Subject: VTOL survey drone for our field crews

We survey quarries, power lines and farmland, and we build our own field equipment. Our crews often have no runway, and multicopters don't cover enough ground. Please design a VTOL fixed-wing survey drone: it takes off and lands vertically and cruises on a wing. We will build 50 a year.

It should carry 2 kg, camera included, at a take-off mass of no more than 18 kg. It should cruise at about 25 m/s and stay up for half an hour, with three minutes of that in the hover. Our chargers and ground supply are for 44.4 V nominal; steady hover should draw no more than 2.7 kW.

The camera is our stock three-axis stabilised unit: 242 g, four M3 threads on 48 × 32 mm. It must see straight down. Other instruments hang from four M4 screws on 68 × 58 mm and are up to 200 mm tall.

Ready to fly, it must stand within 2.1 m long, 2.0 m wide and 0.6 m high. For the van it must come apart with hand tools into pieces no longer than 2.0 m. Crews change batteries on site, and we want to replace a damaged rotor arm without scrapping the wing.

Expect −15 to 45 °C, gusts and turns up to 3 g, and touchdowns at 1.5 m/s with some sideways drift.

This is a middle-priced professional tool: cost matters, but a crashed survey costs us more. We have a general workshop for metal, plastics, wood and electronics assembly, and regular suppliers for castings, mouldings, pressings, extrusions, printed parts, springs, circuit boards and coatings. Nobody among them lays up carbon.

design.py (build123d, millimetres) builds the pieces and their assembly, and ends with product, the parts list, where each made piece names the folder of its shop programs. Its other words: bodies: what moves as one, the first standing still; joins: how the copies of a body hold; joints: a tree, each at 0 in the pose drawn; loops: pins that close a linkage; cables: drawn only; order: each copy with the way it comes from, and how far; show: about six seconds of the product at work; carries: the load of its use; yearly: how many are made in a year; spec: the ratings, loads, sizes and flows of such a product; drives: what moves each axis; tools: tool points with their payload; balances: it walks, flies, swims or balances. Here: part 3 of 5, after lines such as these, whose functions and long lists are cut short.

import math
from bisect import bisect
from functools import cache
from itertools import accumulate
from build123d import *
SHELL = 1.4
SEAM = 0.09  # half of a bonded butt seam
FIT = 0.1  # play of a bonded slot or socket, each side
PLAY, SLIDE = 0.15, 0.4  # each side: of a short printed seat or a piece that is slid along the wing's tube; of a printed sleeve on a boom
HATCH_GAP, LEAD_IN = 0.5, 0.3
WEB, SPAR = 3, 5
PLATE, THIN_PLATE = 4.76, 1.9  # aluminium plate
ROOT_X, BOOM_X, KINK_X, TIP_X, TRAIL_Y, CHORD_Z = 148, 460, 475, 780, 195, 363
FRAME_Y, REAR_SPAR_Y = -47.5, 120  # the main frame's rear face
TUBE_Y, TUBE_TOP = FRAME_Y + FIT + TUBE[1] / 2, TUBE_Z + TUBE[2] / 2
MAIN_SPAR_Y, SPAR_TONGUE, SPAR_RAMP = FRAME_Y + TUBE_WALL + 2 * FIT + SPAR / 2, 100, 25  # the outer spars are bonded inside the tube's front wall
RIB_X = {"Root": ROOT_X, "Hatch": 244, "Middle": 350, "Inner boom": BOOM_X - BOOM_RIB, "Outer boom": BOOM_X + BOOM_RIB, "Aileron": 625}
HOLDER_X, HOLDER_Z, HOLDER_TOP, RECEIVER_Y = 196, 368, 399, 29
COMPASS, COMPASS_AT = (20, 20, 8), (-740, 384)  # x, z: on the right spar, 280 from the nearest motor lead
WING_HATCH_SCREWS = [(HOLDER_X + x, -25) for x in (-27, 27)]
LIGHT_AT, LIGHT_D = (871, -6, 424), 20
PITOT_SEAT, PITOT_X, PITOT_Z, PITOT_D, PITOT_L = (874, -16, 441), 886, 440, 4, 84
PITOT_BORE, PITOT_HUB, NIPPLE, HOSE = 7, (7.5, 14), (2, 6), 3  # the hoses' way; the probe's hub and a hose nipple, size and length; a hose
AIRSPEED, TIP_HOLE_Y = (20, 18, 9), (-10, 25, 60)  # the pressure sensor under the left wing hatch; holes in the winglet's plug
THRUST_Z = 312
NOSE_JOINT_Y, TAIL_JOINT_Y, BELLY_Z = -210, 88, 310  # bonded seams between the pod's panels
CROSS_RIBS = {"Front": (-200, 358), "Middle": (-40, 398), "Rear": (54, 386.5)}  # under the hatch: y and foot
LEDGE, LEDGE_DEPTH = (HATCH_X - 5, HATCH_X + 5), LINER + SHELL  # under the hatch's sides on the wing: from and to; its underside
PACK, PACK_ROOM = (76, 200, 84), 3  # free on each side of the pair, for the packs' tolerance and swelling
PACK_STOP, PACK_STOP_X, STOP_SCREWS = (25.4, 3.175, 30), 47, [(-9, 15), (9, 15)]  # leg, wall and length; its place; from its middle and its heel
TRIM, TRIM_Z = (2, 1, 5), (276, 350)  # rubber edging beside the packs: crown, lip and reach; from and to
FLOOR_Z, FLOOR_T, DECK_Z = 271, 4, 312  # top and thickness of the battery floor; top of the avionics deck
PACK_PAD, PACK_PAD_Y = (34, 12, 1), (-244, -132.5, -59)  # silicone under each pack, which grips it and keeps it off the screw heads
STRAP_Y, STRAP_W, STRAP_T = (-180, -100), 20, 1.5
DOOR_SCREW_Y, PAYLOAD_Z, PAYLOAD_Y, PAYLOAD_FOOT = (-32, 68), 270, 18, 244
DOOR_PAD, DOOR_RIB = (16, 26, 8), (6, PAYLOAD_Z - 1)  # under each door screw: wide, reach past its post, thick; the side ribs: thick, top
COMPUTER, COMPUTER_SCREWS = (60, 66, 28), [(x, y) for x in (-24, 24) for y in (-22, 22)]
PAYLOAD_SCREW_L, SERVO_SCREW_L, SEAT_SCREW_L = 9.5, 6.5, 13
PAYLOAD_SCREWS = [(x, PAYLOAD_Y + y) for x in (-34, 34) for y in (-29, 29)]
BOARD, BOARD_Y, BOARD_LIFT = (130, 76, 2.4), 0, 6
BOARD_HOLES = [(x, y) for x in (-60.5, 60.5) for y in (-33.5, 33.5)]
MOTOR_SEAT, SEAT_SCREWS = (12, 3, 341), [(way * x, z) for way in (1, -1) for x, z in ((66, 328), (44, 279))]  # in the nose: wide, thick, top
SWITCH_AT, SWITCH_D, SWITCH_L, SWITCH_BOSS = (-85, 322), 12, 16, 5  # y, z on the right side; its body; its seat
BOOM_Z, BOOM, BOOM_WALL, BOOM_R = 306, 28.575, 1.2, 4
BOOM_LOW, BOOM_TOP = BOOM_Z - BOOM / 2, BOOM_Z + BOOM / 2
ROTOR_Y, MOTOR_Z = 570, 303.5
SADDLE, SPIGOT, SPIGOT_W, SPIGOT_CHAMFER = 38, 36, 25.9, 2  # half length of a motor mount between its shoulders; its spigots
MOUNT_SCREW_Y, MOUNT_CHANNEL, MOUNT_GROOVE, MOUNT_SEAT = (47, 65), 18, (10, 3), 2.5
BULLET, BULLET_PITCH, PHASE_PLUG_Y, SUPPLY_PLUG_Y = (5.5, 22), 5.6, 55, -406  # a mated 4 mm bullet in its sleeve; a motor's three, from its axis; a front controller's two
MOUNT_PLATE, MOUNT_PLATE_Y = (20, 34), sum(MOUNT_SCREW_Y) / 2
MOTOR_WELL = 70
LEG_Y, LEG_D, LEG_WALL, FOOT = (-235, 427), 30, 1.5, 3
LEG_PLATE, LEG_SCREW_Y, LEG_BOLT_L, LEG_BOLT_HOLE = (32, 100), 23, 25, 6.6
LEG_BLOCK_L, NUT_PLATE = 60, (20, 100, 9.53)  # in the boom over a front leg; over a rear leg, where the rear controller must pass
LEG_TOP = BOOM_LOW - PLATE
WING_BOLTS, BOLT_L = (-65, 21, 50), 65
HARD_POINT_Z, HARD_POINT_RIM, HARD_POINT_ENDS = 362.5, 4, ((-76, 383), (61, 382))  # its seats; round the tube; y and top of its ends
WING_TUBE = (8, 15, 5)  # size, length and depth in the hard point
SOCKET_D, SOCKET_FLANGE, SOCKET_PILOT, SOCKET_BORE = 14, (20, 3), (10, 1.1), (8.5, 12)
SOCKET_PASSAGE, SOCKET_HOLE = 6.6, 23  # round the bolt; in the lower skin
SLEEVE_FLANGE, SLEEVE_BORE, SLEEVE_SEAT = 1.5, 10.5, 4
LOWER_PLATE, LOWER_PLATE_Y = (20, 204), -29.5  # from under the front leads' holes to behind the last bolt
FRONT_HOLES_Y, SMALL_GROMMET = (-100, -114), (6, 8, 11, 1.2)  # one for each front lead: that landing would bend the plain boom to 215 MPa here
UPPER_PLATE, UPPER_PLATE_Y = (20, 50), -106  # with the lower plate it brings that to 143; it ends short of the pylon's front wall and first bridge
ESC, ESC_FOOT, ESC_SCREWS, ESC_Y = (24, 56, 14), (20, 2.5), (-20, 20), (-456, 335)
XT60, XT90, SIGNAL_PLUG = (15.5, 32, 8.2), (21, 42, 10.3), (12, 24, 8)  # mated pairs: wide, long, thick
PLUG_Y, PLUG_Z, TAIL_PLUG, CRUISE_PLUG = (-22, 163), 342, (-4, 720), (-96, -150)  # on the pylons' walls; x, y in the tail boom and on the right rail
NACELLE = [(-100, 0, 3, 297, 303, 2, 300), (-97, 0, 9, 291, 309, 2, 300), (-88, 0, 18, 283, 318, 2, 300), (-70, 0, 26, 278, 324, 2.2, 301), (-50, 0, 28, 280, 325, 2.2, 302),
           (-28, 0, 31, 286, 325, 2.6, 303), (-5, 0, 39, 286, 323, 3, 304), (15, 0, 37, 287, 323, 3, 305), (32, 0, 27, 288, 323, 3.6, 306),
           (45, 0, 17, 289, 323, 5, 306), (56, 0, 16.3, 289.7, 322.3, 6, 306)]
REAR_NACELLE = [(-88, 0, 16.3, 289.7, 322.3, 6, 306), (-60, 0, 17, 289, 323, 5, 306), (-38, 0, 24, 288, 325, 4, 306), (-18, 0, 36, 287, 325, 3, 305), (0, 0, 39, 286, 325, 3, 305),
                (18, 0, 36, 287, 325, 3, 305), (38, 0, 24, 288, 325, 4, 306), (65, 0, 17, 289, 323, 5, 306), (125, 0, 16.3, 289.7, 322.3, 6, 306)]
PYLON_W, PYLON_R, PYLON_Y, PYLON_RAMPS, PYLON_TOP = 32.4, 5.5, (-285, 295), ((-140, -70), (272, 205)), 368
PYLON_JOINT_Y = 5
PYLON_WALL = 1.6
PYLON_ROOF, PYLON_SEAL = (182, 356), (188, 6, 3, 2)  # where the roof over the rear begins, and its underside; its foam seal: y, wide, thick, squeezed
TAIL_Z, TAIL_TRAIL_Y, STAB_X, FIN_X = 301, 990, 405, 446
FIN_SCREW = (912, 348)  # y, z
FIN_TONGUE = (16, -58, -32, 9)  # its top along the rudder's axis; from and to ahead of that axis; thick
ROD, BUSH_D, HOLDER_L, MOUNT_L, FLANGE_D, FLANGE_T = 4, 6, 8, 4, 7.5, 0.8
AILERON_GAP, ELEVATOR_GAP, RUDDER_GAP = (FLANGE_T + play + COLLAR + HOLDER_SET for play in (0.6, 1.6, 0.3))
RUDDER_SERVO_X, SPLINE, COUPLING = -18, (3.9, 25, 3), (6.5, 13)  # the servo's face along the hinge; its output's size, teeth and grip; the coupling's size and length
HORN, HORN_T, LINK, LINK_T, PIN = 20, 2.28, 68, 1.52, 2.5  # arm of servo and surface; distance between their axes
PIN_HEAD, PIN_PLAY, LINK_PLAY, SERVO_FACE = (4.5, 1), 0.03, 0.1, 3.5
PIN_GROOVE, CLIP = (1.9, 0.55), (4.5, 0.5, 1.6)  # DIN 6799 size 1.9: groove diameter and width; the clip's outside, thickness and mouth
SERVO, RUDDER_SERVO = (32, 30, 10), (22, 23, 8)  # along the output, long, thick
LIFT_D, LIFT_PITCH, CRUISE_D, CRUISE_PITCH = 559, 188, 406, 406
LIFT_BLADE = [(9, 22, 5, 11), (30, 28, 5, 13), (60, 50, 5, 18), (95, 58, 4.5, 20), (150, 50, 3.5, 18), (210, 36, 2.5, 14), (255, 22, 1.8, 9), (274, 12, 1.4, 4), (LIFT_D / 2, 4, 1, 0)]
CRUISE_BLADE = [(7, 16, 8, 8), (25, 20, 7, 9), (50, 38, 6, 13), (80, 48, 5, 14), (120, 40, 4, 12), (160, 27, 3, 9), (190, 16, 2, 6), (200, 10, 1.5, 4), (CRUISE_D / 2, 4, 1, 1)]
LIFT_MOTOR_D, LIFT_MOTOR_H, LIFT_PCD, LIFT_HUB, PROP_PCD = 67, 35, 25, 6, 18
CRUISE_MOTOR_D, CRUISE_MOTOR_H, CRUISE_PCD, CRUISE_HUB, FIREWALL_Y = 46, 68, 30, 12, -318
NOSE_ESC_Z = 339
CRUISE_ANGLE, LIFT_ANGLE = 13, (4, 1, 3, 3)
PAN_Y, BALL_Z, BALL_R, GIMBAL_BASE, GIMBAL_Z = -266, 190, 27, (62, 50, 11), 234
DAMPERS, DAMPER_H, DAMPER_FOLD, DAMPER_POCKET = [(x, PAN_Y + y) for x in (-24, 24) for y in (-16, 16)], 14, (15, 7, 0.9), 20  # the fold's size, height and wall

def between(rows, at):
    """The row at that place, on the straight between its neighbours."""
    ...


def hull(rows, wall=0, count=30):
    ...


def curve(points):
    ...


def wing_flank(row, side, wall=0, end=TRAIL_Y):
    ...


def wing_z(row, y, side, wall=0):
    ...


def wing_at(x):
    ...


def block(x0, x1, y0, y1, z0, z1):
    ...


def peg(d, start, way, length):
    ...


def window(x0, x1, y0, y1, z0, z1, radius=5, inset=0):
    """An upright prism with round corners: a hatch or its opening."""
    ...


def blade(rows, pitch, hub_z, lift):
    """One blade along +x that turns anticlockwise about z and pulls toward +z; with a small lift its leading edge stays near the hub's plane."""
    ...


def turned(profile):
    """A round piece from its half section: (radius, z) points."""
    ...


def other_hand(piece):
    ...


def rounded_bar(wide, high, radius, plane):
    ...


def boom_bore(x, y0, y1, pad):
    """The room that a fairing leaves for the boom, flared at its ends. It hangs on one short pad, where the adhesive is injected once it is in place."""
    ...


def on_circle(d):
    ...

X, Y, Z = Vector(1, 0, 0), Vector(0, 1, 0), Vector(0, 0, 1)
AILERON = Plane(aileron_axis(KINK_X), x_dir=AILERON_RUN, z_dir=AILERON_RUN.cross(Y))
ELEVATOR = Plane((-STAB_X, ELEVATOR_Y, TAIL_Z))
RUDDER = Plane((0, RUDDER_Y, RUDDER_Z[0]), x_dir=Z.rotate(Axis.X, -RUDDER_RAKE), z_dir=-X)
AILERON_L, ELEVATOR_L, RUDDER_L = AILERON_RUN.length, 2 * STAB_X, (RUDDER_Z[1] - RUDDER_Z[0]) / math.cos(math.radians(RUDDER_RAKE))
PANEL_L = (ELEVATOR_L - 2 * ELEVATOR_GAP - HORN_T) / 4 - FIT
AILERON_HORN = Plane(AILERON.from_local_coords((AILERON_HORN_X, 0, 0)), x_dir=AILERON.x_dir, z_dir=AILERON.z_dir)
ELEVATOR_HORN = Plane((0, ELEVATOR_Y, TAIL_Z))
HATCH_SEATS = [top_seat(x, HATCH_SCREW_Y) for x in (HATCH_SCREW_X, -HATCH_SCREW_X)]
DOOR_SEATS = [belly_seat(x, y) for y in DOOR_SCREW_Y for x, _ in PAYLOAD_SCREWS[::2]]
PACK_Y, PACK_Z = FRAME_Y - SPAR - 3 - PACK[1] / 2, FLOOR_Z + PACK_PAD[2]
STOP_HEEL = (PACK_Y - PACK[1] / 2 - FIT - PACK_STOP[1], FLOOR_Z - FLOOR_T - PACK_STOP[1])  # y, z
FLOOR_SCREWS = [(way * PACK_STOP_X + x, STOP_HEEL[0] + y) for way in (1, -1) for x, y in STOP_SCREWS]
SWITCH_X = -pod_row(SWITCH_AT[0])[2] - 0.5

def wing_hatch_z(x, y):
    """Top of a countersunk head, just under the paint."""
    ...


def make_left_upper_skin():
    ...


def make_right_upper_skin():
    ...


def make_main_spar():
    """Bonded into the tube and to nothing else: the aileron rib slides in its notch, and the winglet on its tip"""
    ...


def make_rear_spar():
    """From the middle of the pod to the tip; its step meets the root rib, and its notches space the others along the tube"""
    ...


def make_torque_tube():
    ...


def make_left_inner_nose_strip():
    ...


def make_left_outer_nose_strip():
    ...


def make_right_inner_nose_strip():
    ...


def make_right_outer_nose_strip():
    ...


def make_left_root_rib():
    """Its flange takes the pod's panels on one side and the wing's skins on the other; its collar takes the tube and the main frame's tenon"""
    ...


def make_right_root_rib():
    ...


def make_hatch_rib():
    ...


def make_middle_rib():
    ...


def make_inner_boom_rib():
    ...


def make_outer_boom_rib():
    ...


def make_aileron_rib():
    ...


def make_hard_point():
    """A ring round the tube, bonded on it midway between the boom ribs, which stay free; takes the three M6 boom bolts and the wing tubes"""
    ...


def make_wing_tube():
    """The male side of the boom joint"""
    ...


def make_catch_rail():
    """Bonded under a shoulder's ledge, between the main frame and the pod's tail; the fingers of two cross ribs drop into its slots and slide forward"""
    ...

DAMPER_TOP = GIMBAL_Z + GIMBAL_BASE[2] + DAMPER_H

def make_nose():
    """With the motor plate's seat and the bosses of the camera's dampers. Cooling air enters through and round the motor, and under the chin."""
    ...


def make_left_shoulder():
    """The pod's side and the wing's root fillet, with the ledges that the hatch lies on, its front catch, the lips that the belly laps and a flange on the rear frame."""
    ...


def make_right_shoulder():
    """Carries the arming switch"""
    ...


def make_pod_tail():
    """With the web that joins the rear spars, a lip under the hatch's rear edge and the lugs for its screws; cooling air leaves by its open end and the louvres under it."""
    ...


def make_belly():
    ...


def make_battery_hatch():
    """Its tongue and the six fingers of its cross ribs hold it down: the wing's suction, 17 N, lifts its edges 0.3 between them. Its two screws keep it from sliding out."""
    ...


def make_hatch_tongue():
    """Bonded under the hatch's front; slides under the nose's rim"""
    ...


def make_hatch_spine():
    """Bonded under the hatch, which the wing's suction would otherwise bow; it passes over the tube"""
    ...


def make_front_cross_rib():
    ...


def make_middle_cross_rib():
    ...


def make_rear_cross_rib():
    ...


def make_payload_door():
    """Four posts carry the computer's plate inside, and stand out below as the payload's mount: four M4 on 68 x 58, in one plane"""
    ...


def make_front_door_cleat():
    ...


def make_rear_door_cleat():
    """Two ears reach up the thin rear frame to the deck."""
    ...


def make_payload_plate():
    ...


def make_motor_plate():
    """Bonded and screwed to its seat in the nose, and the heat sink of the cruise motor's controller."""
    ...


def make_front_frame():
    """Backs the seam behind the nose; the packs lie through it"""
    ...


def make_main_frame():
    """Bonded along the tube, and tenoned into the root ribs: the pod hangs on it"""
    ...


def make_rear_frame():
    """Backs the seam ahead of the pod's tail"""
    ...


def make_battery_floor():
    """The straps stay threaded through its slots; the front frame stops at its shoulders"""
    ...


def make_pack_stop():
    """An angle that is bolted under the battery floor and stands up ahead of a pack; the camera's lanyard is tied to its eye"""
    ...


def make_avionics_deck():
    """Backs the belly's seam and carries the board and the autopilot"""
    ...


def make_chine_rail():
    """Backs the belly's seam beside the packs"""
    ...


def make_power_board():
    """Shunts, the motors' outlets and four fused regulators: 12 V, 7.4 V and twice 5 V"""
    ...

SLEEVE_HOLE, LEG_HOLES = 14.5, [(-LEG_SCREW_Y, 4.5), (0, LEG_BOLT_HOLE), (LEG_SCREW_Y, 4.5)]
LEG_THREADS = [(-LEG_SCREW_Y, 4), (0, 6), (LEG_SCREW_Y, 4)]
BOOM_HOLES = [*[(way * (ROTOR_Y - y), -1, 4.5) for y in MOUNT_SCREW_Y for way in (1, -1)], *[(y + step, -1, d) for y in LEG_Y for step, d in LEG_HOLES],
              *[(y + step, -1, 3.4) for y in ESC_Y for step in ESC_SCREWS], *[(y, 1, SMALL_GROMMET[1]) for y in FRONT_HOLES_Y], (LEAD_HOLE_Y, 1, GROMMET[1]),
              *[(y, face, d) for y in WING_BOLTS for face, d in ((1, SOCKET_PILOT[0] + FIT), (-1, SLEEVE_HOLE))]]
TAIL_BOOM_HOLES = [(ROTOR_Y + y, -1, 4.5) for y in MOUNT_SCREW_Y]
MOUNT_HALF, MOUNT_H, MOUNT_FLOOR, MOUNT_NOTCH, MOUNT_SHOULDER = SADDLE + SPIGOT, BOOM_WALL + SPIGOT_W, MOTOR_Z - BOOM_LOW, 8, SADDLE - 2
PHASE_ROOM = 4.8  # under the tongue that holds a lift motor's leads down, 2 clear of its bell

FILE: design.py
def nacelle(rows, inward, bore, plates):
    """Slides over the motor mount until its tongue meets the boom's end; the motor stands in its well. inward: 1 if the wing lies aft."""
    (wide, long), pad = MOUNT_PLATE, sorted((inward * (SADDLE + 7), bore[inward > 0] - inward * 3))
    with BuildPart() as tongue:
        add(block(-MOUNT_CHANNEL / 2 + SLIDE, MOUNT_CHANNEL / 2 - SLIDE, *sorted((inward * LIFT_MOTOR_D / 2, inward * (SADDLE - FIT))), MOTOR_Z + PHASE_ROOM, 340))
        add(hull(rows, SHELL / 2), mode=Mode.INTERSECT)
    with BuildPart() as fairing:
        add(hull(rows))
        add(hull(rows, SHELL).intersect(block(-50, 50, -120 if rows is NACELLE else -44, 38 if rows is NACELLE else 44, 260, 340)), mode=Mode.SUBTRACT)
        add(boom_bore(0, *bore, pad), mode=Mode.SUBTRACT)
        add(tongue.part)
        add(peg(MOTOR_WELL, (0, 0, MOTOR_Z), Z, 40), mode=Mode.SUBTRACT)
        add([peg(8.5, (x, y, 260), Z, BOOM_Z - 260 - 8) for x, y in on_circle(LIFT_PCD)], mode=Mode.SUBTRACT)
        add([window(-wide / 2, wide / 2, y - long / 2, y + long / 2, 260, BOOM_LOW + 1, 4, -SLIDE) for y in plates], mode=Mode.SUBTRACT)
    return fairing.part


NACELLE_SCREW = (-MOUNT_SCREW_Y[1], BOOM_LOW + BOOM_WALL - PLAY - WEB)  # y, and z of its head's seat


def make_front_nacelle():
    """Not bonded: a bulkhead on the mount's free spigot carries its nose, and one screw from below holds it there."""
    half, y, floor, (screw_y, screw_z) = SPIGOT_W / 2 + PLAY, -MOUNT_PLATE_Y, BOOM_LOW + BOOM_WALL - PLAY, NACELLE_SCREW
    with BuildPart() as bulkhead:
        add([block(-50, 50, y - WEB / 2, y + WEB / 2, 260, 340), peg(12, (0, screw_y, 260), Z, floor - 260), block(-2, 2, screw_y, y, 260, floor)])
        add(hull(NACELLE, SHELL / 2), mode=Mode.INTERSECT)
        add(block(-half, half, y - WEB, y + WEB, floor, BOOM_LOW + MOUNT_H + PLAY), mode=Mode.SUBTRACT)
    with BuildPart() as fairing:
        add([nacelle(NACELLE, 1, (0, NACELLE[-1][0]), [MOUNT_PLATE_Y]), bulkhead.part])
        add([peg(4.5, (0, screw_y, floor), -Z, 30), peg(8.5, (0, screw_y, screw_z), -Z, 30)], mode=Mode.SUBTRACT)
    return fairing.part


def make_rear_nacelle():
    return nacelle(REAR_NACELLE, -1, (REAR_NACELLE[0][0], REAR_NACELLE[-1][0]), [-MOUNT_PLATE_Y, MOUNT_PLATE_Y])


SEAL_Z = wing_z(wing_at(BOOM_X), PYLON_SEAL[0], -1) - PYLON_SEAL[3]


@cache
def pylon():
    """Open below, it drops over the boom and rises to the wing; a bridge round a socket's foot places each half.
    The boom's plugs lie in it, under the wing; its rear is roofed, and a foam strip seals that roof to the wing."""
    (front, rear), ((ramp, crest), (rear_ramp, rear_crest)) = PYLON_Y, PYLON_RAMPS
    (roof_y, roof_z), (seal_y, seal_w, *_) = PYLON_ROOF, PYLON_SEAL
    low, high, inside, seat_z = BOOM_Z - PYLON_W / 2, BOOM_Z + PYLON_W / 2, PYLON_W / 2 - PYLON_WALL, BOOM_TOP + PLAY
    eaves = between([(high, rear_ramp), (PYLON_TOP, rear_crest)], roof_z)[1] - 6
    with BuildPart() as fairing:
        with BuildSketch(Plane.YZ) as side:
            Polygon((front, low), (rear, low), (rear, high), (rear_ramp, high), (rear_crest, PYLON_TOP), (crest, PYLON_TOP), (ramp, high), (front, high), align=None)
            fillet([v for v in side.vertices() if abs(v.X - ramp) < 0.1 or abs(v.X - rear_ramp) < 0.1], 70)
        extrude(amount=PYLON_W / 2, both=True)
        fillet([e for e in fairing.edges() if abs(e.center().X) > 1 and front + 1 < e.center().Y < rear - 1 and e.center().Z < PYLON_TOP - 1], PYLON_R)
        with BuildSketch(Plane.YZ):
            Polygon((ramp + 6, high - 6), (rear_ramp - 6, high - 6), (rear_ramp - 6, high), (eaves, roof_z), (roof_y, roof_z), (roof_y, PYLON_TOP),
                    (crest + 6, PYLON_TOP), (ramp + 6, high), align=None)
        extrude(amount=inside, both=True, mode=Mode.SUBTRACT)
        under = [Vector(0, p.Y, p.Z) for p in wing_flank(wing_at(BOOM_X - PYLON_W / 2), -1, -2 * SEAM)]
        over = [under[-1], Vector(0, rear, under[-1].Z), Vector(0, rear, 400), Vector(0, under[0].Y, 400), under[0]]
        extrude(Face(Wire([curve(under), *Wire.make_polygon(over, close=False).edges()])), amount=PYLON_W, dir=X, both=True, mode=Mode.SUBTRACT)
        extrude(Face(rounded_bar(2 * inside, 2 * BOOM, BOOM_R, Plane((0, front - 1, seat_z - BOOM), x_dir=X, z_dir=Y))), amount=rear - front + 2, dir=Y, mode=Mode.SUBTRACT)
        add([block(-20, 20, front - 1, rear + 1, 280, BOOM_LOW + 1), block(-20, 20, front - 1, LEG_Y[0] + LEG_PLATE[1] / 2 + 0.5, 280, BOOM_LOW + 5)], mode=Mode.SUBTRACT)
        add(block(-inside, inside, seal_y - seal_w / 2 - SLIDE, seal_y + seal_w / 2 + SLIDE, SEAL_Z, PYLON_TOP), mode=Mode.SUBTRACT)
        for y in WING_BOLTS[::2]:
            add(block(-inside - SLIDE, inside + SLIDE, y - SOCKET_D, y + SOCKET_D, seat_z, seat_z + PYLON_WALL))
            add(peg(SOCKET_FLANGE[0] + 2 * LEAD_IN, (0, y, BOOM_TOP), Z, 5), mode=Mode.SUBTRACT)
    return fairing.part


def pylon_half(y0, y1):
    with BuildPart() as half:
        add(pylon())
        add(block(-30, 30, y0, y1, 280, 400), mode=Mode.INTERSECT)
    return half.part


def make_front_pylon():
    return pylon_half(-400, PYLON_JOINT_Y - SEAM)


def make_rear_pylon():
    return pylon_half(PYLON_JOINT_Y + SEAM, 400)


SOCKET_L, SLEEVE_L = HARD_POINT_Z - BOOM_TOP, BOOM - BOOM_WALL + THIN_PLATE + FIT


def make_boom_socket():
    """The female side of the boom joint. Its pilot places it in the boom's top, and its flanges carry the boom's roll into the hard point"""
    (flange, thick), (pilot, long), (bore, deep) = SOCKET_FLANGE, SOCKET_PILOT, SOCKET_BORE
    r, cone, slope = flange / 2, (bore - SOCKET_PASSAGE) / 2 / math.tan(math.radians(70)), (flange - SOCKET_D) / 2
    return turned([(SOCKET_PASSAGE / 2, -long), (pilot / 2, -long), (pilot / 2, 0), (r, 0), (r, thick), (SOCKET_D / 2, thick + slope), (SOCKET_D / 2, SOCKET_L - thick - slope),
                   (r, SOCKET_L - thick), (r, SOCKET_L), (bore / 2 + 2 * LEAD_IN, SOCKET_L), (bore / 2, SOCKET_L - 2 * LEAD_IN), (bore / 2, SOCKET_L - deep),
                   (SOCKET_PASSAGE / 2, SOCKET_L - deep - cone)])


def make_bolt_sleeve():
    """Hides a boom bolt's head and clamps the boom's top wall to the socket; its flange, bedded in adhesive on the lower plate, makes the bottom wall share the load"""
    r, flange, seat = SOCKET_D / 2, SOCKET_FLANGE[0] / 2, SLEEVE_L - SLEEVE_SEAT
    return turned([(SLEEVE_BORE / 2, -SLEEVE_FLANGE), (flange, -SLEEVE_FLANGE), (flange, 0), (r, 0), (r, SLEEVE_L - LEAD_IN), (r - LEAD_IN, SLEEVE_L),
                   (SOCKET_PASSAGE / 2, SLEEVE_L), (SOCKET_PASSAGE / 2, seat), (SLEEVE_BORE / 2, seat)])


def drilled_plate(wide, long, holes, thick=PLATE):
    with BuildPart() as plate:
        with BuildSketch():
            RectangleRounded(wide, long, 4)
            for y, d in holes:
                with Locations((0, y)):
                    Circle(d / 2, mode=Mode.SUBTRACT)
        extrude(amount=thick)
    return plate.part


def make_boom_lower_plate():
    """Doubles the boom round the holes for the bolt sleeves, and under those for the front leads"""
    return drilled_plate(*LOWER_PLATE, [(y - LOWER_PLATE_Y, SLEEVE_HOLE) for y in WING_BOLTS], THIN_PLATE)


def make_boom_upper_plate():
    """Doubles the boom round the front leads' grommets, which snap into the boom's own wall"""
    return drilled_plate(*UPPER_PLATE, [(y - UPPER_PLATE_Y, SMALL_GROMMET[2] + 2 * LEAD_IN) for y in FRONT_HOLES_Y], THIN_PLATE)


def make_mount_plate():
    """Leads the pull of two mount screws out to the boom's corners, so that its thin floor isn't bent"""
    return drilled_plate(*MOUNT_PLATE, [(y - MOUNT_PLATE_Y, 4.5) for y in MOUNT_SCREW_Y], THIN_PLATE)


def make_nut_plate():
    """Tapped for a rear leg. It is carried into the boom on a setting rod, and its screws draw it down while the adhesive sets"""
    return drilled_plate(*NUT_PLATE[:2], LEG_THREADS, NUT_PLATE[2])


LEG_BLOCK_FLOOR = MOUNT_FLOOR - BOOM_WALL


def make_leg_block():
    """Tapped for a front leg. Bonded to the boom's floor and sides, it keeps the thin section square under a side load (165 MPa); the leads pass in its channel"""
    with BuildPart() as leg_block:
        Box(SPIGOT_W, LEG_BLOCK_L, SPIGOT_W, align=(Align.CENTER, Align.CENTER, Align.MIN))
        chamfer(leg_block.edges().filter_by(Axis.Y), SPIGOT_CHAMFER)
        with BuildSketch(Plane.XY.offset(LEG_BLOCK_FLOOR)):
            Rectangle(MOUNT_CHANNEL, LEG_BLOCK_L)
        extrude(amount=SPIGOT_W, mode=Mode.SUBTRACT)
        for y, d in LEG_THREADS:
            with Locations((0, y)):
                Hole(d / 2)
    return leg_block.part


def make_leg_plate():
    return drilled_plate(*LEG_PLATE, LEG_HOLES)


PLUG_D, PLUG_L, PLUG_BORE, PLUG_FLOOR = LEG_D - 2 * LEG_WALL - 2 * FIT, 60, 22, 10


def make_leg_plug():
    """Bonded into the leg's top, whose moment it takes in bearing, at 5.5 MPa; the leg bolt's head lies on its floor"""
    r, bore, hole = PLUG_D / 2, PLUG_BORE / 2, LEG_BOLT_HOLE / 2
    return turned([(hole, 0), (r, 0), (r, PLUG_L - 1), (r - 1, PLUG_L), (bore, PLUG_L), (bore, PLUG_FLOOR), (hole, PLUG_FLOOR)])


def make_leg():
    """Carbon tube, at 100 MPa in that landing."""
    with BuildPart() as leg:
        with BuildSketch():
            Circle(LEG_D / 2)
            Circle(LEG_D / 2 - LEG_WALL, mode=Mode.SUBTRACT)
        extrude(amount=LEG_TOP - FOOT)
    return leg.part


FOOT_HOLE = 7  # a long key reaches the leg bolt through it


def make_foot():
    r, hole = PLUG_D / 2, FOOT_HOLE / 2
    return turned([(hole, 0), (LEG_D / 2 - 0.8, 0), (LEG_D / 2, 0.8), (LEG_D / 2, FOOT), (r, FOOT), (r, 13), (r - 0.6, 14), (r - 2, 14), (r - 2, FOOT), (hole, FOOT)])


# ---------------------------------------------------------------- bought parts

def motor_stator(d, length, circle):
    """An outrunner's base, bearing tube and wound teeth."""
    with BuildPart() as stator:
        Cylinder(circle / 2 + 7, 8, align=(Align.CENTER, Align.CENTER, Align.MIN))
        Cylinder(9, length - 8, align=(Align.CENTER, Align.CENTER, Align.MIN))
        with BuildSketch(Plane.XY.offset(10)):
            Circle(d / 4)
            with PolarLocations(d / 2 - 4 - d / 8, 12):
                Rectangle(d / 4, d / 10)
        extrude(amount=length - 19)
        Hole(8.1 / 2)
        add([peg(4, (x, y, 0), Z, 7.5) for x, y in on_circle(circle)], mode=Mode.SUBTRACT)
    return stator.part


def motor_bell(d, length, skirt, seat):
    """The bell with its magnets, its shaft and the propeller's seat."""
    r, top = d / 2, length - seat
    return turned([(0, 1), (4, 1), (4, length - 7.8), (12, length - 7.8), (12, top - 2), (r - 3.2, top - 2), (r - 3.2, skirt), (r, skirt),
                   *[(r - deep, top - down + rise) for down in (8, 4.5) for deep, rise in ((0, -0.5), (0.5, 0), (0, 0.5))],
                   (r, top - 1), (r - 1, top), (12, top), (12, length), (0, length)])


def make_lift_motor():
    return motor_stator(LIFT_MOTOR_D, LIFT_MOTOR_H, LIFT_PCD)


def make_lift_motor_bell():
    with BuildPart() as bell:
        add(motor_bell(LIFT_MOTOR_D, LIFT_MOTOR_H, 7, 3))
        add(peg(4, (0, 0, LIFT_MOTOR_H), Z, 4))
        with BuildSketch(Plane.XY.offset(LIFT_MOTOR_H - 6)):
            with PolarLocations(22, 6):
                SlotOverall(16, 11, rotation=90)
        extrude(amount=4, mode=Mode.SUBTRACT)
        add([peg(3, (x, y, LIFT_MOTOR_H), -Z, 7) for x, y in on_circle(PROP_PCD)], mode=Mode.SUBTRACT)
    return bell.part


def make_cruise_motor():
    """Its foot is a cross, between whose arms the air leaves."""
    with BuildPart() as stator:
        add(motor_stator(CRUISE_MOTOR_D, CRUISE_MOTOR_H - 3, CRUISE_PCD))
        with BuildSketch():
            with PolarLocations(CRUISE_PCD / 2 + 6, 4):
                Circle(8)
        extrude(amount=8, mode=Mode.SUBTRACT)
    return stator.part


CRUISE_SHAFT = 20


def make_cruise_motor_bell():
    with BuildPart() as bell:
        add(motor_bell(CRUISE_MOTOR_D, CRUISE_MOTOR_H - 3, 9, 3))
        add(peg(20, (0, 0, CRUISE_MOTOR_H - 3), Z, 3))
        add(peg(6, (0, 0, CRUISE_MOTOR_H), Z, CRUISE_SHAFT))
        with BuildSketch(Plane.XY.offset(CRUISE_MOTOR_H - 9)):  # cooling air enters here
            with PolarLocations(16, 6):
                SlotOverall(12, 6.5, rotation=90)
        extrude(amount=4, mode=Mode.SUBTRACT)
    return bell.part


def propeller(rows, pitch, hub_d, hub, lift, holes):
    with BuildPart() as prop:
        Cylinder(hub_d / 2, hub, align=(Align.CENTER, Align.CENTER, Align.MIN))
        with PolarLocations(0, 2):
            add(blade(rows, pitch, hub / 2, lift))
        add([peg(d, (x, y, -5), Z, hub + 10) for x, y, d in holes], mode=Mode.SUBTRACT)
    return prop.part


@cache
def make_anticlockwise_rotor():
    return propeller(LIFT_BLADE, LIFT_PITCH, 28, LIFT_HUB, 0.5, [(0, 0, 4.1), *[(x, y, 3.2) for x, y in on_circle(PROP_PCD)]])


def make_clockwise_rotor():
    return other_hand(make_anticlockwise_rotor())


def make_cruise_propeller():
    return propeller(CRUISE_BLADE, CRUISE_PITCH, 22, CRUISE_HUB, 1, [(0, 0, 6.1)])


def servo_case(size, axis, lugs):
    """The output's face lies at z = 0 and the case runs toward +x."""
    tall, long, thick = size
    with BuildPart() as case:
        add(block(-axis, long - axis, -thick / 2, thick / 2, -tall, 0))
        fillet(case.edges().filter_by(Axis.Z), 1)
        if lugs:
            add(block(-axis - 6, long - axis + 6, -thick / 2, thick / 2, -8.5, -6.5))
        add(peg(5.1, (0, 0, 0), -Z, 6), mode=Mode.SUBTRACT)
    return case.part


def make_servo():
    return servo_case(SERVO, 8, True)


def make_servo_arm():
    """The servo's splined output with the aluminium arm that is sold with it."""
    with BuildPart() as arm:
        with BuildSketch(Plane.XY.offset(SERVO_FACE - HORN_T / 2)):
            Circle(4.5)
            Polygon((0, -4.5), (HORN, -3), (HORN, 3), (0, 4.5), align=None)
            with Locations((HORN, 0)):
                Circle(3)
                Circle(PIN / 2, mode=Mode.SUBTRACT)
        extrude(amount=HORN_T)
        add(peg(5, (0, 0, -5.9), Z, 5.9 + SERVO_FACE))
    return arm.part


def make_rudder_servo():
    return servo_case(RUDDER_SERVO, 5.5, False)


SPLINE_FOOT = 0.5  # between the servo's face and the coupling


def spline(start, length):
    size, teeth, _ = SPLINE
    with BuildPart() as shaft:
        with BuildSketch(Plane.XY.offset(start)):
            Polygon(*[Vector(size / 2 - 0.25 * (k % 2), 0).rotate(Axis.Z, 180 * k / teeth) for k in range(2 * teeth)], align=None)
        extrude(amount=length)
    return shaft.part


def make_rudder_servo_output():
    with BuildPart() as output:
        add([peg(5, (0, 0, SPLINE_FOOT), -Z, 5.9 + SPLINE_FOOT), spline(SPLINE_FOOT, SPLINE[2])])
    return output.part


def make_rudder_coupling():
    """The rod is bonded 10 deep in it, at 2.4 MPa under the servo's peak torque. It is pushed on the servo's spline without play, and draws off with the fin."""
    size, length = COUPLING
    with BuildPart() as coupling:
        add(peg(size, (0, 0, SPLINE_FOOT), Z, length))
        add([spline(SPLINE_FOOT, SPLINE[2]), peg(ROD + FIT, (0, 0, SPLINE_FOOT + SPLINE[2]), Z, length)], mode=Mode.SUBTRACT)
    return coupling.part


def hinge_rod(length):
    return peg(ROD, (0, 0, -MOUNT_L), Z, length + 2 * MOUNT_L)


def make_rudder_rod():
    end = RUDDER_SERVO_X + SPLINE_FOOT + SPLINE[2] + FIT
    return peg(ROD, (0, 0, end), Z, RUDDER_L + MOUNT_L - end)


def case(wide, long, high, radius=2):
    return window(-wide / 2, wide / 2, -long / 2, long / 2, 0, high, radius)


def make_speed_controller():
    """Its transistors lie on the foot, which is tapped M3."""
    (wide, long, high), (foot, thick) = ESC, ESC_FOOT
    with BuildPart() as controller:
        add([case(foot, long, thick), Pos(0, 0, thick) * case(wide, long, high - thick)])
        with BuildSketch(Plane.XY.offset(high)):
            with GridLocations(4, 1, 5, 1):
                Rectangle(2, long)
        extrude(amount=-3, mode=Mode.SUBTRACT)
        add([peg(3, (0, y, 0), Z, 6.5) for y in ESC_SCREWS], mode=Mode.SUBTRACT)
    return controller.part


def plug_pair(wide, long, thick):
    """A plug in its socket, lying along y; the bevelled side is their key."""
    with BuildPart() as pair:
        add(block(-wide / 2, wide / 2, -long / 2, long / 2, 0, thick))
        chamfer(pair.edges().filter_by(Axis.Y).group_by(Axis.X)[-1], thick / 4)
        add(block(-wide, wide, -0.25, 0.25, thick - 0.6, thick), mode=Mode.SUBTRACT)
    return pair.part


def bullets(count):
    """Mated bullet plugs in their sleeves, taped side by side and lying along y."""
    size, long = BULLET
    span = (count - 1) * BULLET_PITCH / 2
    with BuildPart() as plugs:
        add([peg(size, (k * BULLET_PITCH - span, -long / 2, size / 2), Y, long) for k in range(count)])
        add(block(-span, span, -long / 4, long / 4, 0, size))
    return plugs.part


def make_edge_trim():
    """Rubber channel on the front frame's edge, which lies at x = 0."""
    crown, lip, reach = TRIM
    with BuildPart() as trim:
        add(window(-crown, reach, -WEB / 2 - lip, WEB / 2 + lip, *TRIM_Z, lip / 2))
        add(block(0, reach, -WEB / 2, WEB / 2, *TRIM_Z), mode=Mode.SUBTRACT)
    return trim.part


def make_autopilot():
    """The cube on its carrier board, with a row of keyed sockets at each end."""
    with BuildPart() as autopilot:
        add(case(90, 42, 12, 3))
        add(Pos(0, 0, 12) * case(38.25, 38.25, 22.3, 3))
        with BuildSketch(Plane.XY.offset(12)):
            with GridLocations(66, 12, 2, 3):
                Rectangle(14, 5)
        extrude(amount=-4, mode=Mode.SUBTRACT)
    return autopilot.part


def make_computer():
    with BuildPart() as computer:
        add(case(*COMPUTER))
        with BuildSketch(Plane.XY.offset(COMPUTER[2])):
            with GridLocations(6, 1, 9, 1):
                Rectangle(3.5, COMPUTER[1])
        extrude(amount=-9, mode=Mode.SUBTRACT)
        add([peg(3, (x, y, 0), Z, 7) for x, y in COMPUTER_SCREWS], mode=Mode.SUBTRACT)
    return computer.part


PACK_LEAD_Y, PACK_BLOCK = 18, (50, 20, 16)


def make_battery_pack():
    """With its two sockets in a block on top, and a webbing loop to lift it by."""
    with BuildPart() as pack:
        add(case(*PACK, 1))
        add(Pos(0, PACK_LEAD_Y, PACK[2]) * case(*PACK_BLOCK, 3))
        with BuildSketch(Plane.XZ.offset(3)):
            with Locations((0, PACK[2])):
                SlotOverall(60, 28)
                SlotOverall(57, 25, mode=Mode.SUBTRACT)
        extrude(amount=7, both=True)
    return pack.part


STRAP_H = PACK[2] + PACK_PAD[2] + FLOOR_T


def make_strap():
    with BuildPart() as strap:
        with BuildSketch(Plane.XZ):
            RectangleRounded(2 * PACK[0] + 2 * STRAP_T, STRAP_H + 2 * STRAP_T, STRAP_T)
            Rectangle(2 * PACK[0], STRAP_H, mode=Mode.SUBTRACT)
        extrude(amount=STRAP_W / 2, both=True)
    return strap.part


def make_light():
    with BuildPart() as light:
        with BuildSketch(Plane.XZ):
            with BuildLine():
                Polyline((0, 9), (0, 0), (LIGHT_D / 2, 0), (LIGHT_D / 2, 2))
                RadiusArc((LIGHT_D / 2, 2), (0, 9), -11)
            make_face()
        revolve(axis=Axis.Z)
    return light.part


def make_pitot_tube():
    """Its nose takes the total pressure and four holes in its side the static; each has a nipple behind the hub."""
    r, (hub, long), (nipple, start) = PITOT_D / 2, PITOT_HUB, NIPPLE
    with BuildPart() as probe:
        add(turned([(0, start), (hub / 2, start), (hub / 2, start + long), (r, start + long), (r, PITOT_L - 2), (1, PITOT_L), (0.6, PITOT_L), (0.6, start + long), (0, start + long)]))
        add([peg(nipple, (way * HOSE / 2, 0, 0), Z, start) for way in (1, -1)])
        add([peg(0.8, way * (r - 0.8) + Z * (PITOT_L - 6 * PITOT_D), way, 2) for way in (X, Y, -X, -Y)], mode=Mode.SUBTRACT)
    return probe.part


def make_airspeed_sensor():
    """Its two hose nipples point aft."""
    with BuildPart() as sensor:
        add(case(*AIRSPEED))
        add([peg(NIPPLE[0], (0, AIRSPEED[1] / 2, (AIRSPEED[2] + way * HOSE) / 2), Y, NIPPLE[1]) for way in (1, -1)])
    return sensor.part


def make_satellite_receiver():
    return turned([(0, 0), (24, 0), (24, 9), (20, 14), (0, 15)])


def make_arming_switch():
    r = SWITCH_D / 2
    return turned([(0, -SWITCH_L), (r, -SWITCH_L), (r, 0), (7.5, 0), (7, 1.5), (4.5, 1.5), (4.5, 3), (0, 3)])


def make_switch_nut():
    with BuildPart() as piece:
        with BuildSketch():
            RegularPolygon(14 / 2, 6, major_radius=False)
            Circle(SWITCH_D / 2, mode=Mode.SUBTRACT)
        extrude(amount=2.5)
    return piece.part


def grommet(bore, hole, outside, lip):
    """Its groove takes the boom's wall, whose outside lies at z = 0."""
    r, neck, low = outside / 2, hole / 2, -BOOM_WALL
    return turned([(bore / 2, low - lip), (neck, low - lip), (r - 0.6, low), (neck, low), (neck, 0), (r, 0), (r, lip), (bore / 2, lip)])


def make_damper():
    """One vented fold of silicone between an M3 stud below and an M3 socket above. It is drawn at its loaded length."""
    (size, high, wall), foot = DAMPER_FOLD, 1.5
    neck, middle = (size - high) / 2, foot + high / 2
    with BuildPart() as damper:
        add(turned([(0, -5), (1.5, -5), (1.5, 0), (neck, 0), (neck, DAMPER_H), (1.5, DAMPER_H), (1.5, DAMPER_H - 4.5), (0, DAMPER_H - 4.5)]))
        for inset, mode in ((0, Mode.ADD), (wall, Mode.SUBTRACT)):
            with BuildSketch(Plane.XZ):
                with Locations((0, middle)):
                    SlotOverall(size - 2 * inset, high - 2 * inset)
                split(bisect_by=Plane.YZ)
            revolve(axis=Axis.Z, mode=mode)
        add(peg(1.5, (0, -size, middle), Y, 2 * size), mode=Mode.SUBTRACT)
    return damper.part


# The gimbal's parts are drawn about the middle of the ball.
BASE_Z, CUP_X = GIMBAL_Z - BALL_Z, 16


def make_gimbal_base():
    wide, long, high = GIMBAL_BASE
    with BuildPart() as base:
        add(Pos(0, 0, BASE_Z + 2) * case(wide, long, high - 2, 4))
        add(Pos(0, 0, BASE_Z) * case(wide - 3, long - 3, 2, 4))
        add([Pos(0, 0, BASE_Z + z) * case(wide + 1, long + 1, 1, 4) for z in (3, 7)])
        add([peg(7, (x * (wide / 2 - 3), y * (long / 2 - 3), BASE_Z), Z, high) for x in (1, -1) for y in (1, -1)])
        add([peg(3, (x, y - PAN_Y, BASE_Z + high), -Z, 7) for x, y in DAMPERS], mode=Mode.SUBTRACT)
    return base.part


def make_pan_motor():
    return turned([(3.05, BASE_Z - 7), (17.5, BASE_Z - 7), (17.5, BASE_Z), (3.05, BASE_Z)])


def make_gimbal_arm():
    """The pan motor's rotor, the cranked arm and the roll motor's stator."""
    with BuildPart() as arm:
        add([peg(36, (0, 0, BASE_Z - 10.5), Z, 3.3), peg(6, (0, 0, BASE_Z - 8), Z, 7.8)])
        with BuildSketch(Plane.YZ):
            Polygon((12, BASE_Z - 10.5), (18, BASE_Z - 10.5), (41, 21), (41, 0), (46, 0), (46, 23), (21, BASE_Z - 7.2), (12, BASE_Z - 7.2), align=None)
        extrude(amount=8, both=True)
        add(peg(22, (0, 37, 0), Y, 10))
        add(peg(6.1, (0, 37, 0), Y, 8), mode=Mode.SUBTRACT)
    return arm.part


def make_gimbal_yoke():
    """The roll motor's rotor and the fork that reaches round the ball."""
    with BuildPart() as yoke:
        with BuildSketch() as fork:
            Polygon((-30, 8), (-26, 8), (-26, 28.5), (26, 28.5), (26, 8), (30, 8), (30, 32.5), (-30, 32.5), align=None)
            fillet(fork.vertices().filter_by(lambda v: v.Y > 20), 2)
        extrude(amount=5.5, both=True)
        add([peg(22, (0, 32, 0), Y, 4.8), peg(6, (0, 36, 0), Y, 8.8)])
        add([place * cup_form() for place in CUP_PLACES], mode=Mode.SUBTRACT)
    return yoke.part


CUP_PLACES = [Plane((0, 0, 0), z_dir=X * way).location for way in (1, -1)]


def cup_form():
    return turned([(0, CUP_X), (23, CUP_X), (21.5, CUP_X + 5), (15, CUP_X + 14), (9, CUP_X + 18), (0, CUP_X + 19)])


def make_gimbal_cup():
    """Holds the tilt motor on one side and the bearing on the other."""
    with BuildPart() as cup:
        add(cup_form())
        add(peg(6.1, (0, 0, CUP_X), Z, 8), mode=Mode.SUBTRACT)
    return cup.part


def camera_face():
    """The dark panel round and under the lens."""
    with BuildPart() as panel:
        with BuildSketch(Plane.XZ.offset(12)):
            with Locations((0, -10)):
                SlotCenterToCenter(24, 27, rotation=90)
        extrude(amount=20)
    return panel.part


def make_camera_ball():
    with BuildPart() as ball:
        Sphere(BALL_R, rotation=(0, 90, 0))
        Box(2 * CUP_X - 0.6, 60, 60, mode=Mode.INTERSECT)
        add(peg(6, (-CUP_X - 7.8, 0, 0), X, 2 * CUP_X + 15.6))
        add(camera_face(), mode=Mode.SUBTRACT)
    return ball.part


def make_camera_face():
    with BuildPart() as face:
        Sphere(BALL_R, rotation=(0, 90, 0))
        with Locations((0, -11, -13)):  # the chin under the lens
            Sphere(13, rotation=(0, 90, 90))
        add(camera_face(), mode=Mode.INTERSECT)
        add(peg(26, (0, -20, 2), -Y, 7))
        add(peg(23, (0, -25, 2), -Y, 5).cut(peg(19, (0, -25, 2), -Y, 5)), mode=Mode.SUBTRACT)
    return face.part


def make_lens_ring():
    return turned([(9.5, 0), (11.5, 0), (11.5, 3), (10.5, 3), (9.5, 2)])


def socket_screw(d, length, head, key):
    """head: (radius, z) points of the head, from its bearing face up."""
    with BuildPart() as screw:
        add(turned([(0, -length), (0.39 * d, -length), (d / 2, 0.12 * d - length), *head, (0, head[-1][1])]))
        with BuildSketch(Plane.XY.offset(head[-1][1])):
            RegularPolygon(key / 2, 6, major_radius=False)
        extrude(amount=-0.35 * d, mode=Mode.SUBTRACT)
    return screw.part


def cap_screw(d, length):
    """ISO 4762"""
    r, key = {4: (3.5, 3), 6: (5, 5)}[d]
    return socket_screw(d, length, [(d / 2, 0), (r, 0), (r, 0.9 * d), (0.9 * r, d)], key)


def button_screw(d, length):
    """ISO 7380"""
    r = 0.95 * d
    return socket_screw(d, length, [(d / 2, 0), (r, 0), (r, 0.08 * d), (0.8 * r, 0.33 * d), (0.45 * r, 0.55 * d)], {3: 2, 4: 2.5}[d])


def sunk_screw(d, length):
    """ISO 10642"""
    return socket_screw(d, length, [(d / 2, -0.62 * d), (1.12 * d, 0)], 2)


def tapping_screw(d, length):
    """Pan head"""
    r, (head, high) = d / 2, {2.2: (2.1, 1.8), 2.9: (2.75, 2.3)}[d]
    with BuildPart() as screw:
        add(turned([(0, -length), (0.2, -length), (r, high - length), (r, 0), (head, 0), (head, 0.55 * high), (2 * head / 3, high), (0, high)]))
        with BuildSketch(Plane.XY.offset(high)):
            Rectangle(2, 0.5)
            Rectangle(0.5, 2)
        extrude(amount=-1, mode=Mode.SUBTRACT)
    return screw.part


THUMB_SCREW_L, WASHER_T = 6, 0.5


def make_thumb_screw():
    """DIN 653 M3"""
    with BuildPart() as screw:
        add(turned([(0, -THUMB_SCREW_L), (1.2, -THUMB_SCREW_L), (1.5, 0.3 - THUMB_SCREW_L), (1.5, 0), (6, 0), (6, 2.2), (5.7, 2.5), (0, 2.5)]))
        with BuildSketch():
            with PolarLocations(6, 24):
                Rectangle(0.5, 0.5, rotation=45)
        extrude(amount=2.5, mode=Mode.SUBTRACT)
    return screw.part


def make_pin_clip():
    """DIN 6799; its mouth opens toward +x."""
    outside, thick, mouth = CLIP
    with BuildPart() as clip:
        with BuildSketch():
            Circle(outside / 2)
            Circle(PIN_GROOVE[0] / 2, mode=Mode.SUBTRACT)
            Polygon((0, -mouth / 2), (1, -mouth / 2), (outside / 2, -1.4), (outside / 2, 1.4), (1, mouth / 2), (0, mouth / 2), align=None, mode=Mode.SUBTRACT)
        extrude(amount=thick)
    return clip.part


def nut(d, flats, high, crown):
    """A hexagon under a crown of (radius, z) points: a nylon insert or a dome."""
    with BuildPart() as piece:
        with BuildSketch():
            RegularPolygon(flats / 2, 6, major_radius=False)
            Circle(d / 2, mode=Mode.SUBTRACT)
        extrude(amount=high)
        add(turned([(d / 2, high), *crown]))
    return piece.part


def lock_nut(d):
    """ISO 10511"""
    flats, high, top = {3: (5.5, 2.4, 4), 4: (7, 3.2, 5)}[d]
    return nut(d, flats, high, [(0.47 * flats, high), (0.4 * flats, top), (d / 2, top)])


def make_stop_nut():
    """ISO 4032 M3"""
    return nut(3, 5.5, 2.1, [(2.7, 2.1), (2.4, 2.4), (1.5, 2.4)])


def make_propeller_nut():
    """DIN 1587 M6"""
    return nut(6, 10, 4.8, [(4.75, 4.8), (4.75, 7.2), (4.4, 9), (3.4, 10.6), (1.8, 11.6), (0, 12), (0, 7.2), (3, 7.2)])


def ring(bore, outside, z0, z1):
    return turned([(bore / 2, z0), (outside / 2, z0), (outside / 2, z1), (bore / 2, z1)])


# ---------------------------------------------------------------- places

SIDES = {"Left": 1, "Right": -1}
ROTORS = {"front left": (1, -1), "front right": (-1, -1), "rear left": (1, 1), "rear right": (-1, 1)}
LEGS = [(side * BOOM_X, y) for side in (1, -1) for y in LEG_Y]
PROP_Z = MOTOR_Z + LIFT_MOTOR_H
BALL = Pos(0, PAN_Y, BALL_Z)
RADIO, RADIO_AT, AUTOPILOT_Y = (24, 46, 12), (79, -17), 63
FIN_RUDDER = Plane(RUDDER.origin + X * FIN_X, x_dir=RUDDER.x_dir, z_dir=RUDDER.z_dir)
HINGES = [*((AILERON, AILERON_L, AILERON_GAP, s) for s in (1, -1)), (ELEVATOR, ELEVATOR_L, ELEVATOR_GAP, 1), *((FIN_RUDDER, RUDDER_L, RUDDER_GAP, s) for s in (1, -1))]
HORNS = [(AILERON_HORN, 1), (AILERON_HORN, -1), (ELEVATOR_HORN, 1)]
LINK_X = -HORN_T / 2 - LINK_PLAY


def flip(vector, side):
    x, y, z = Vector(vector)
    return Vector(x * side, y, z)


def seat(at, way=Z, toward=None, side=1, on=Plane.XY):
    """Stands a piece at a point of a plane with its z along `way`; side -1 takes it to the right half."""
    turn = lambda v: flip(on.from_local_coords(v) - on.origin, side)
    return Plane(flip(on.from_local_coords(Vector(at)), side), x_dir=turn(toward) if toward else None, z_dir=turn(way)).location

def upright(x, thick=WEB, side=1, on=Plane.XY, at=(0, 0)):
    """Stands a flat piece across x, its middle at that place."""
    return seat((x - side * thick / 2, *at), X * side, Y, side, on)


def across(y, thick, side=1):
    """Stands a flat piece across y, its middle at that place."""
    return seat((0, y + side * thick / 2, 0), -Y * side, X, side)


def both(place):
    return [place(side) for side in (1, -1)]


def copies(piece, places):
    return [place * piece for place in places]


ROTOR_PLACES = [Pos(sx * BOOM_X, sy * ROTOR_Y, 0) for sx, sy in ROTORS.values()]
BELL_PLACES = [place * Rot(0, 0, 90 + angle) for place, angle in zip(ROTOR_PLACES, LIFT_ANGLE)]
CRUISE = Pos(0, FIREWALL_Y, THRUST_Z) * Rot(90, 0, 0)
CRUISE_TURNED = CRUISE * Rot(0, 0, CRUISE_ANGLE)
MOUNT_SCREWS = [(sx * BOOM_X, y) for sx in (1, -1) for y, _, _ in (*BOOM_HOLES[:4], *TAIL_BOOM_HOLES)]
HATCH_SCREWS = [(side * x, y, wing_hatch_z(x, y)) for side in (1, -1) for x, y in WING_HATCH_SCREWS]
BOARD_SCREWS = [(x, BOARD_Y + y) for x, y in BOARD_HOLES]
BOARD_Z = DECK_Z + BOARD_LIFT
PIN_PLACES = [seat((LINK_X - LINK_T - LINK_PLAY / 2, y, -HORN), X, Z, s, on) for on, s in HORNS for y in (-LINK, 0)]
INSERT_PLACES = [*(seat(at - way * 1.5, way) for at, way in HATCH_SEATS), *(Pos(x, y, HOLDER_TOP) for x, y, _ in HATCH_SCREWS),
                 *both(lambda s: seat((s * FIN_X + FIN_TONGUE[3] / 2, *FIN_SCREW), X))]
PAYLOAD_INSERTS = [*(seat(at - way * DOOR_PAD[2], way) for at, way in DOOR_SEATS), *(seat((x, y, PAYLOAD_FOOT), -Z) for x, y in PAYLOAD_SCREWS)]
PANEL_PLACES = [ELEVATOR_HORN.location * Rot(0, turn, 0) * Pos(HORN_T / 2 + FIT, 0, 0) * place for turn in (0, 180) for place in (Location(), Pos(2 * PANEL_L + FIT, 0, 0) * Rot(0, 180, 0))]
TAIL_HALVES = [Location(), Pos(0, 0, TAIL_Z) * Rot(0, 180, 0) * Pos(0, 0, -TAIL_Z)]
BOOM_BOLTS = [(side * BOOM_X, y) for side in (1, -1) for y in WING_BOLTS]
MOUNT_PLATES = [(side * BOOM_X, y) for side in (1, -1) for y in (MOUNT_PLATE_Y - ROTOR_Y, ROTOR_Y - MOUNT_PLATE_Y, ROTOR_Y + MOUNT_PLATE_Y)]
BOOM_ESCS = [(side * BOOM_X, y) for side in (1, -1) for y in ESC_Y]
BOOM_FLOOR, DOUBLER_Z, PLATE_BACK, PYLON_INSIDE = BOOM_LOW + BOOM_WALL, BOOM_LOW - THIN_PLATE, FIREWALL_Y + PLATE, PYLON_W / 2 - PYLON_WALL
RUDDER_SERVO_PLACES = both(lambda s: seat((RUDDER_SERVO_X, 0, 0), X, -Y, s, FIN_RUDDER))
AIRSPEED_AT = (HOLDER_X, TUBE_Y, TUBE_TOP)
COMPASS_SEAT = (COMPASS_AT[0], MAIN_SPAR_Y + SPAR / 2, COMPASS_AT[1])

if __name__ == "__main__":
    here = Location()
    assembly = Compound(children=[
        across(FRAME_Y - SPAR / 2, SPAR) * make_main_frame(),  # Main frame-1
        across(NOSE_JOINT_Y + WEB / 2, WEB) * make_front_frame(),  # Front frame-1
        *copies(make_edge_trim(), both(lambda s: seat((PACK[0] + PACK_ROOM + TRIM[0], NOSE_JOINT_Y + WEB / 2, 0), Z, X, s))),  # Edge trim
        across(TAIL_JOINT_Y - WEB / 2, WEB) * make_rear_frame(),  # Rear frame-1
        across(FIREWALL_Y + PLATE / 2, PLATE) * make_motor_plate(),  # Motor plate-1
        *copies(tapping_screw(2.9, SEAT_SCREW_L), [seat((x, PLATE_BACK, z), Y) for x, z in SEAT_SCREWS]),  # Seat screw
        Pos(0, 0, FLOOR_Z - FLOOR_T) * make_battery_floor(),  # Battery floor-1
        *copies(make_pack_stop(), both(lambda s: Pos(s * PACK_STOP_X, *STOP_HEEL))),  # Pack stop
        *copies(sunk_screw(3, 10), [Pos(x, y, FLOOR_Z) for x, y in FLOOR_SCREWS]),  # Stop screw
        *copies(make_stop_nut(), [seat((x, y, STOP_HEEL[1]), -Z) for x, y in FLOOR_SCREWS]),  # Stop nut
        Pos(0, 0, DECK_Z - WEB) * make_avionics_deck(),  # Avionics deck-1
        *copies(make_chine_rail(), [Pos(0, 0, DECK_Z - WEB), Pos(0, 0, DECK_Z) * Rot(0, 180, 0)]),  # Chine rail
        here * make_nose(),  # Nose-1
        here * make_belly(),  # Belly-1
        here * make_left_shoulder(),  # Left shoulder-1
        here * make_right_shoulder(),  # Right shoulder-1
        *copies(make_catch_rail(), both(lambda s: upright(LEDGE[0] + SPAR / 2, SPAR, s))),  # Catch rail
        here * make_pod_tail(),  # Pod tail-1
        here * make_battery_hatch(),  # Battery hatch-1
        here * make_hatch_tongue(),  # Hatch tongue-1
        upright(0, SPAR) * make_hatch_spine(),  # Hatch spine-1
        across(CROSS_RIBS["Front"][0], WEB) * make_front_cross_rib(),  # Front cross rib-1
        across(CROSS_RIBS["Middle"][0], WEB) * make_middle_cross_rib(),  # Middle cross rib-1
        across(CROSS_RIBS["Rear"][0], WEB) * make_rear_cross_rib(),  # Rear cross rib-1
        here * make_payload_door(),  # Payload door-1
        here * make_front_door_cleat(),  # Front door cleat-1
        here * make_rear_door_cleat(),  # Rear door cleat-1
        Pos(0, PAYLOAD_Y, PAYLOAD_Z) * make_payload_plate(),  # Payload plate-1
        *copies(tapping_screw(2.2, PAYLOAD_SCREW_L), [Pos(x, y, PAYLOAD_Z + WEB) for x, y in PAYLOAD_SCREWS]),  # Payload screw
        Pos(0, PAYLOAD_Y, PAYLOAD_Z + WEB) * make_computer(),  # Computer-1
        *copies(button_screw(3, 8), [seat((x, PAYLOAD_Y + y, PAYLOAD_Z), -Z) for x, y in COMPUTER_SCREWS]),  # Computer screw
        Pos(0, BOARD_Y, BOARD_Z) * make_power_board(),  # Power board-1
        *copies(ring(3.2, 6, 0, BOARD_LIFT), [Pos(x, y, DECK_Z) for x, y in BOARD_SCREWS]),  # Board spacer
        *copies(button_screw(3, 20), [Pos(x, y, BOARD_Z + BOARD[2]) for x, y in BOARD_SCREWS]),  # Board screw
        *copies(lock_nut(3), [seat((x, y, DECK_Z - WEB), -Z) for x, y in BOARD_SCREWS]),  # Board nut
        Pos(0, AUTOPILOT_Y, DECK_Z) * make_autopilot(),  # Autopilot-1
        Pos(*RADIO_AT, DECK_Z) * case(*RADIO),  # Data radio-1
        Pos(-RADIO_AT[0], RADIO_AT[1], DECK_Z) * case(RADIO[0], 36, 9),  # Control receiver-1
        seat((SWITCH_X, *SWITCH_AT), -X) * make_arming_switch(),  # Arming switch-1
        seat((SWITCH_X + SWITCH_BOSS, *SWITCH_AT), X) * make_switch_nut(),  # Switch nut-1
        *copies(case(*PACK_PAD), [Pos(s * PACK_STOP_X, y, FLOOR_Z) for s in (1, -1) for y in PACK_PAD_Y]),  # Pack pad
        *copies(make_battery_pack(), both(lambda s: Pos(s * PACK[0] / 2, PACK_Y, PACK_Z))),  # Battery pack
        *copies(make_strap(), [Pos(0, y, FLOOR_Z - FLOOR_T + STRAP_H / 2) for y in STRAP_Y]),  # Battery strap
        *copies(ring(3, 4, -4, 0), INSERT_PLACES),  # Insert
        *copies(ring(4, 5, -6, 0), PAYLOAD_INSERTS),  # Payload insert
        *copies(ring(3.2, 7, 0, WASHER_T), [seat(at, way) for at, way in HATCH_SEATS]),  # Hatch washer
        *copies(make_thumb_screw(), [seat(at + way * WASHER_T, way) for at, way in HATCH_SEATS]),  # Hatch screw
        *copies(button_screw(4, 16), [seat(at, way) for at, way in DOOR_SEATS]),  # Door screw
        CRUISE * make_cruise_motor(),  # Cruise motor-1
        CRUISE_TURNED * make_cruise_motor_bell(),  # Cruise motor bell-1
        CRUISE_TURNED * Pos(0, 0, CRUISE_MOTOR_H) * make_cruise_propeller(),  # Cruise propeller-1
        CRUISE_TURNED * Pos(0, 0, CRUISE_MOTOR_H + CRUISE_HUB) * ring(6.4, 12, 0, 1.6),  # Propeller washer-1
        CRUISE_TURNED * Pos(0, 0, CRUISE_MOTOR_H + CRUISE_HUB + 1.6) * make_propeller_nut(),  # Propeller nut-1
        *copies(cap_screw(4, 10), [seat((x, PLATE_BACK, THRUST_Z + z), Y) for x, z in on_circle(CRUISE_PCD)]),  # Cruise motor screw
        *copies(make_speed_controller(), [*(Pos(x, y, BOOM_FLOOR) for x, y in BOOM_ESCS), seat((0, PLATE_BACK, NOSE_ESC_Z), Y, Z)]),  # Speed controller
        *copies(button_screw(3, 6), [seat((x, y + step, BOOM_LOW), -Z) for x, y in BOOM_ESCS for step in ESC_SCREWS]),  # Controller screw
        *copies(button_screw(3, 10), [seat((x, FIREWALL_Y, NOSE_ESC_Z), -Y) for x in ESC_SCREWS]),  # Cruise controller screw
        Pos(*CRUISE_PLUG, DECK_Z) * plug_pair(*XT90),  # Cruise plug-1
        *copies(plug_pair(*XT60), [seat((BOOM_X + PYLON_INSIDE, y, PLUG_Z), -X, Z, s) for s in (1, -1) for y in PLUG_Y]),  # Power plug
        *copies(plug_pair(*SIGNAL_PLUG), both(lambda s: seat((BOOM_X - PYLON_INSIDE, PLUG_Y[1], PLUG_Z), X, Z, s))),  # Signal plug
        *copies(plug_pair(*SIGNAL_PLUG), both(lambda s: seat((BOOM_X + TAIL_PLUG[0], TAIL_PLUG[1], BOOM_FLOOR), Z, X, s))),  # Tail plug
        *copies(bullets(3), [Pos(sx * BOOM_X, sy * (ROTOR_Y - PHASE_PLUG_Y), MOTOR_Z) for sx, sy in ROTORS.values()]),  # Phase plug
        *copies(bullets(2), both(lambda s: Pos(s * BOOM_X, SUPPLY_PLUG_Y, BOOM_FLOOR))),  # Supply plug
        *copies(make_damper(), [Pos(x, y, DAMPER_TOP - DAMPER_H) for x, y in DAMPERS]),  # Gimbal damper
        *copies(button_screw(3, 6), [Pos(x, y, DAMPER_TOP + 3) for x, y in DAMPERS]),  # Damper screw
        BALL * make_gimbal_base(),  # Gimbal base-1
        BALL * make_pan_motor(),  # Pan motor-1
        BALL * make_gimbal_arm(),  # Gimbal arm-1
        BALL * make_gimbal_yoke(),  # Gimbal yoke-1
        *copies(make_gimbal_cup(), [BALL * place for place in CUP_PLACES]),  # Gimbal cup
        BALL * make_camera_ball(),  # Camera ball-1
        BALL * make_camera_face(),  # Camera face-1
        BALL * seat((0, -25, 2), -Y) * make_lens_ring(),  # Lens ring-1
        here * make_torque_tube(),  # Torque tube-1
        *copies(make_main_spar(), both(lambda s: across(MAIN_SPAR_Y, SPAR, s))),  # Main spar
        *copies(make_rear_spar(), both(lambda s: across(REAR_SPAR_Y, WEB, s))),  # Rear spar
        here * make_left_root_rib(),  # Left root rib-1
        here * make_right_root_rib(),  # Right root rib-1
        *copies(make_hatch_rib(), both(lambda s: upright(RIB_X["Hatch"], side=s))),  # Hatch rib
        *copies(make_middle_rib(), both(lambda s: upright(RIB_X["Middle"], side=s))),  # Middle rib
        *copies(make_inner_boom_rib(), both(lambda s: upright(RIB_X["Inner boom"], side=s))),  # Inner boom rib
        *copies(make_outer_boom_rib(), both(lambda s: upright(RIB_X["Outer boom"], side=s))),  # Outer boom rib
        *copies(make_aileron_rib(), both(lambda s: upright(RIB_X["Aileron"], side=s))),  # Aileron rib
        here * make_left_inner_nose_strip(),  # Left inner nose strip-1
        here * make_right_inner_nose_strip(),  # Right inner nose strip-1
        here * make_left_outer_nose_strip(),  # Left outer nose strip-1
        here * make_right_outer_nose_strip(),  # Right outer nose strip-1
        *copies(make_hard_point(), both(lambda s: Pos(s * BOOM_X, 0, 0))),  # Hard point
        *copies(make_wing_tube(), [seat((x, y, HARD_POINT_Z + WING_TUBE[2]), -Z) for x, y in BOOM_BOLTS]),  # Wing tube
        here * make_left_upper_skin(),  # Left upper skin-1
        here * make_right_upper_skin(),  # Right upper skin-1
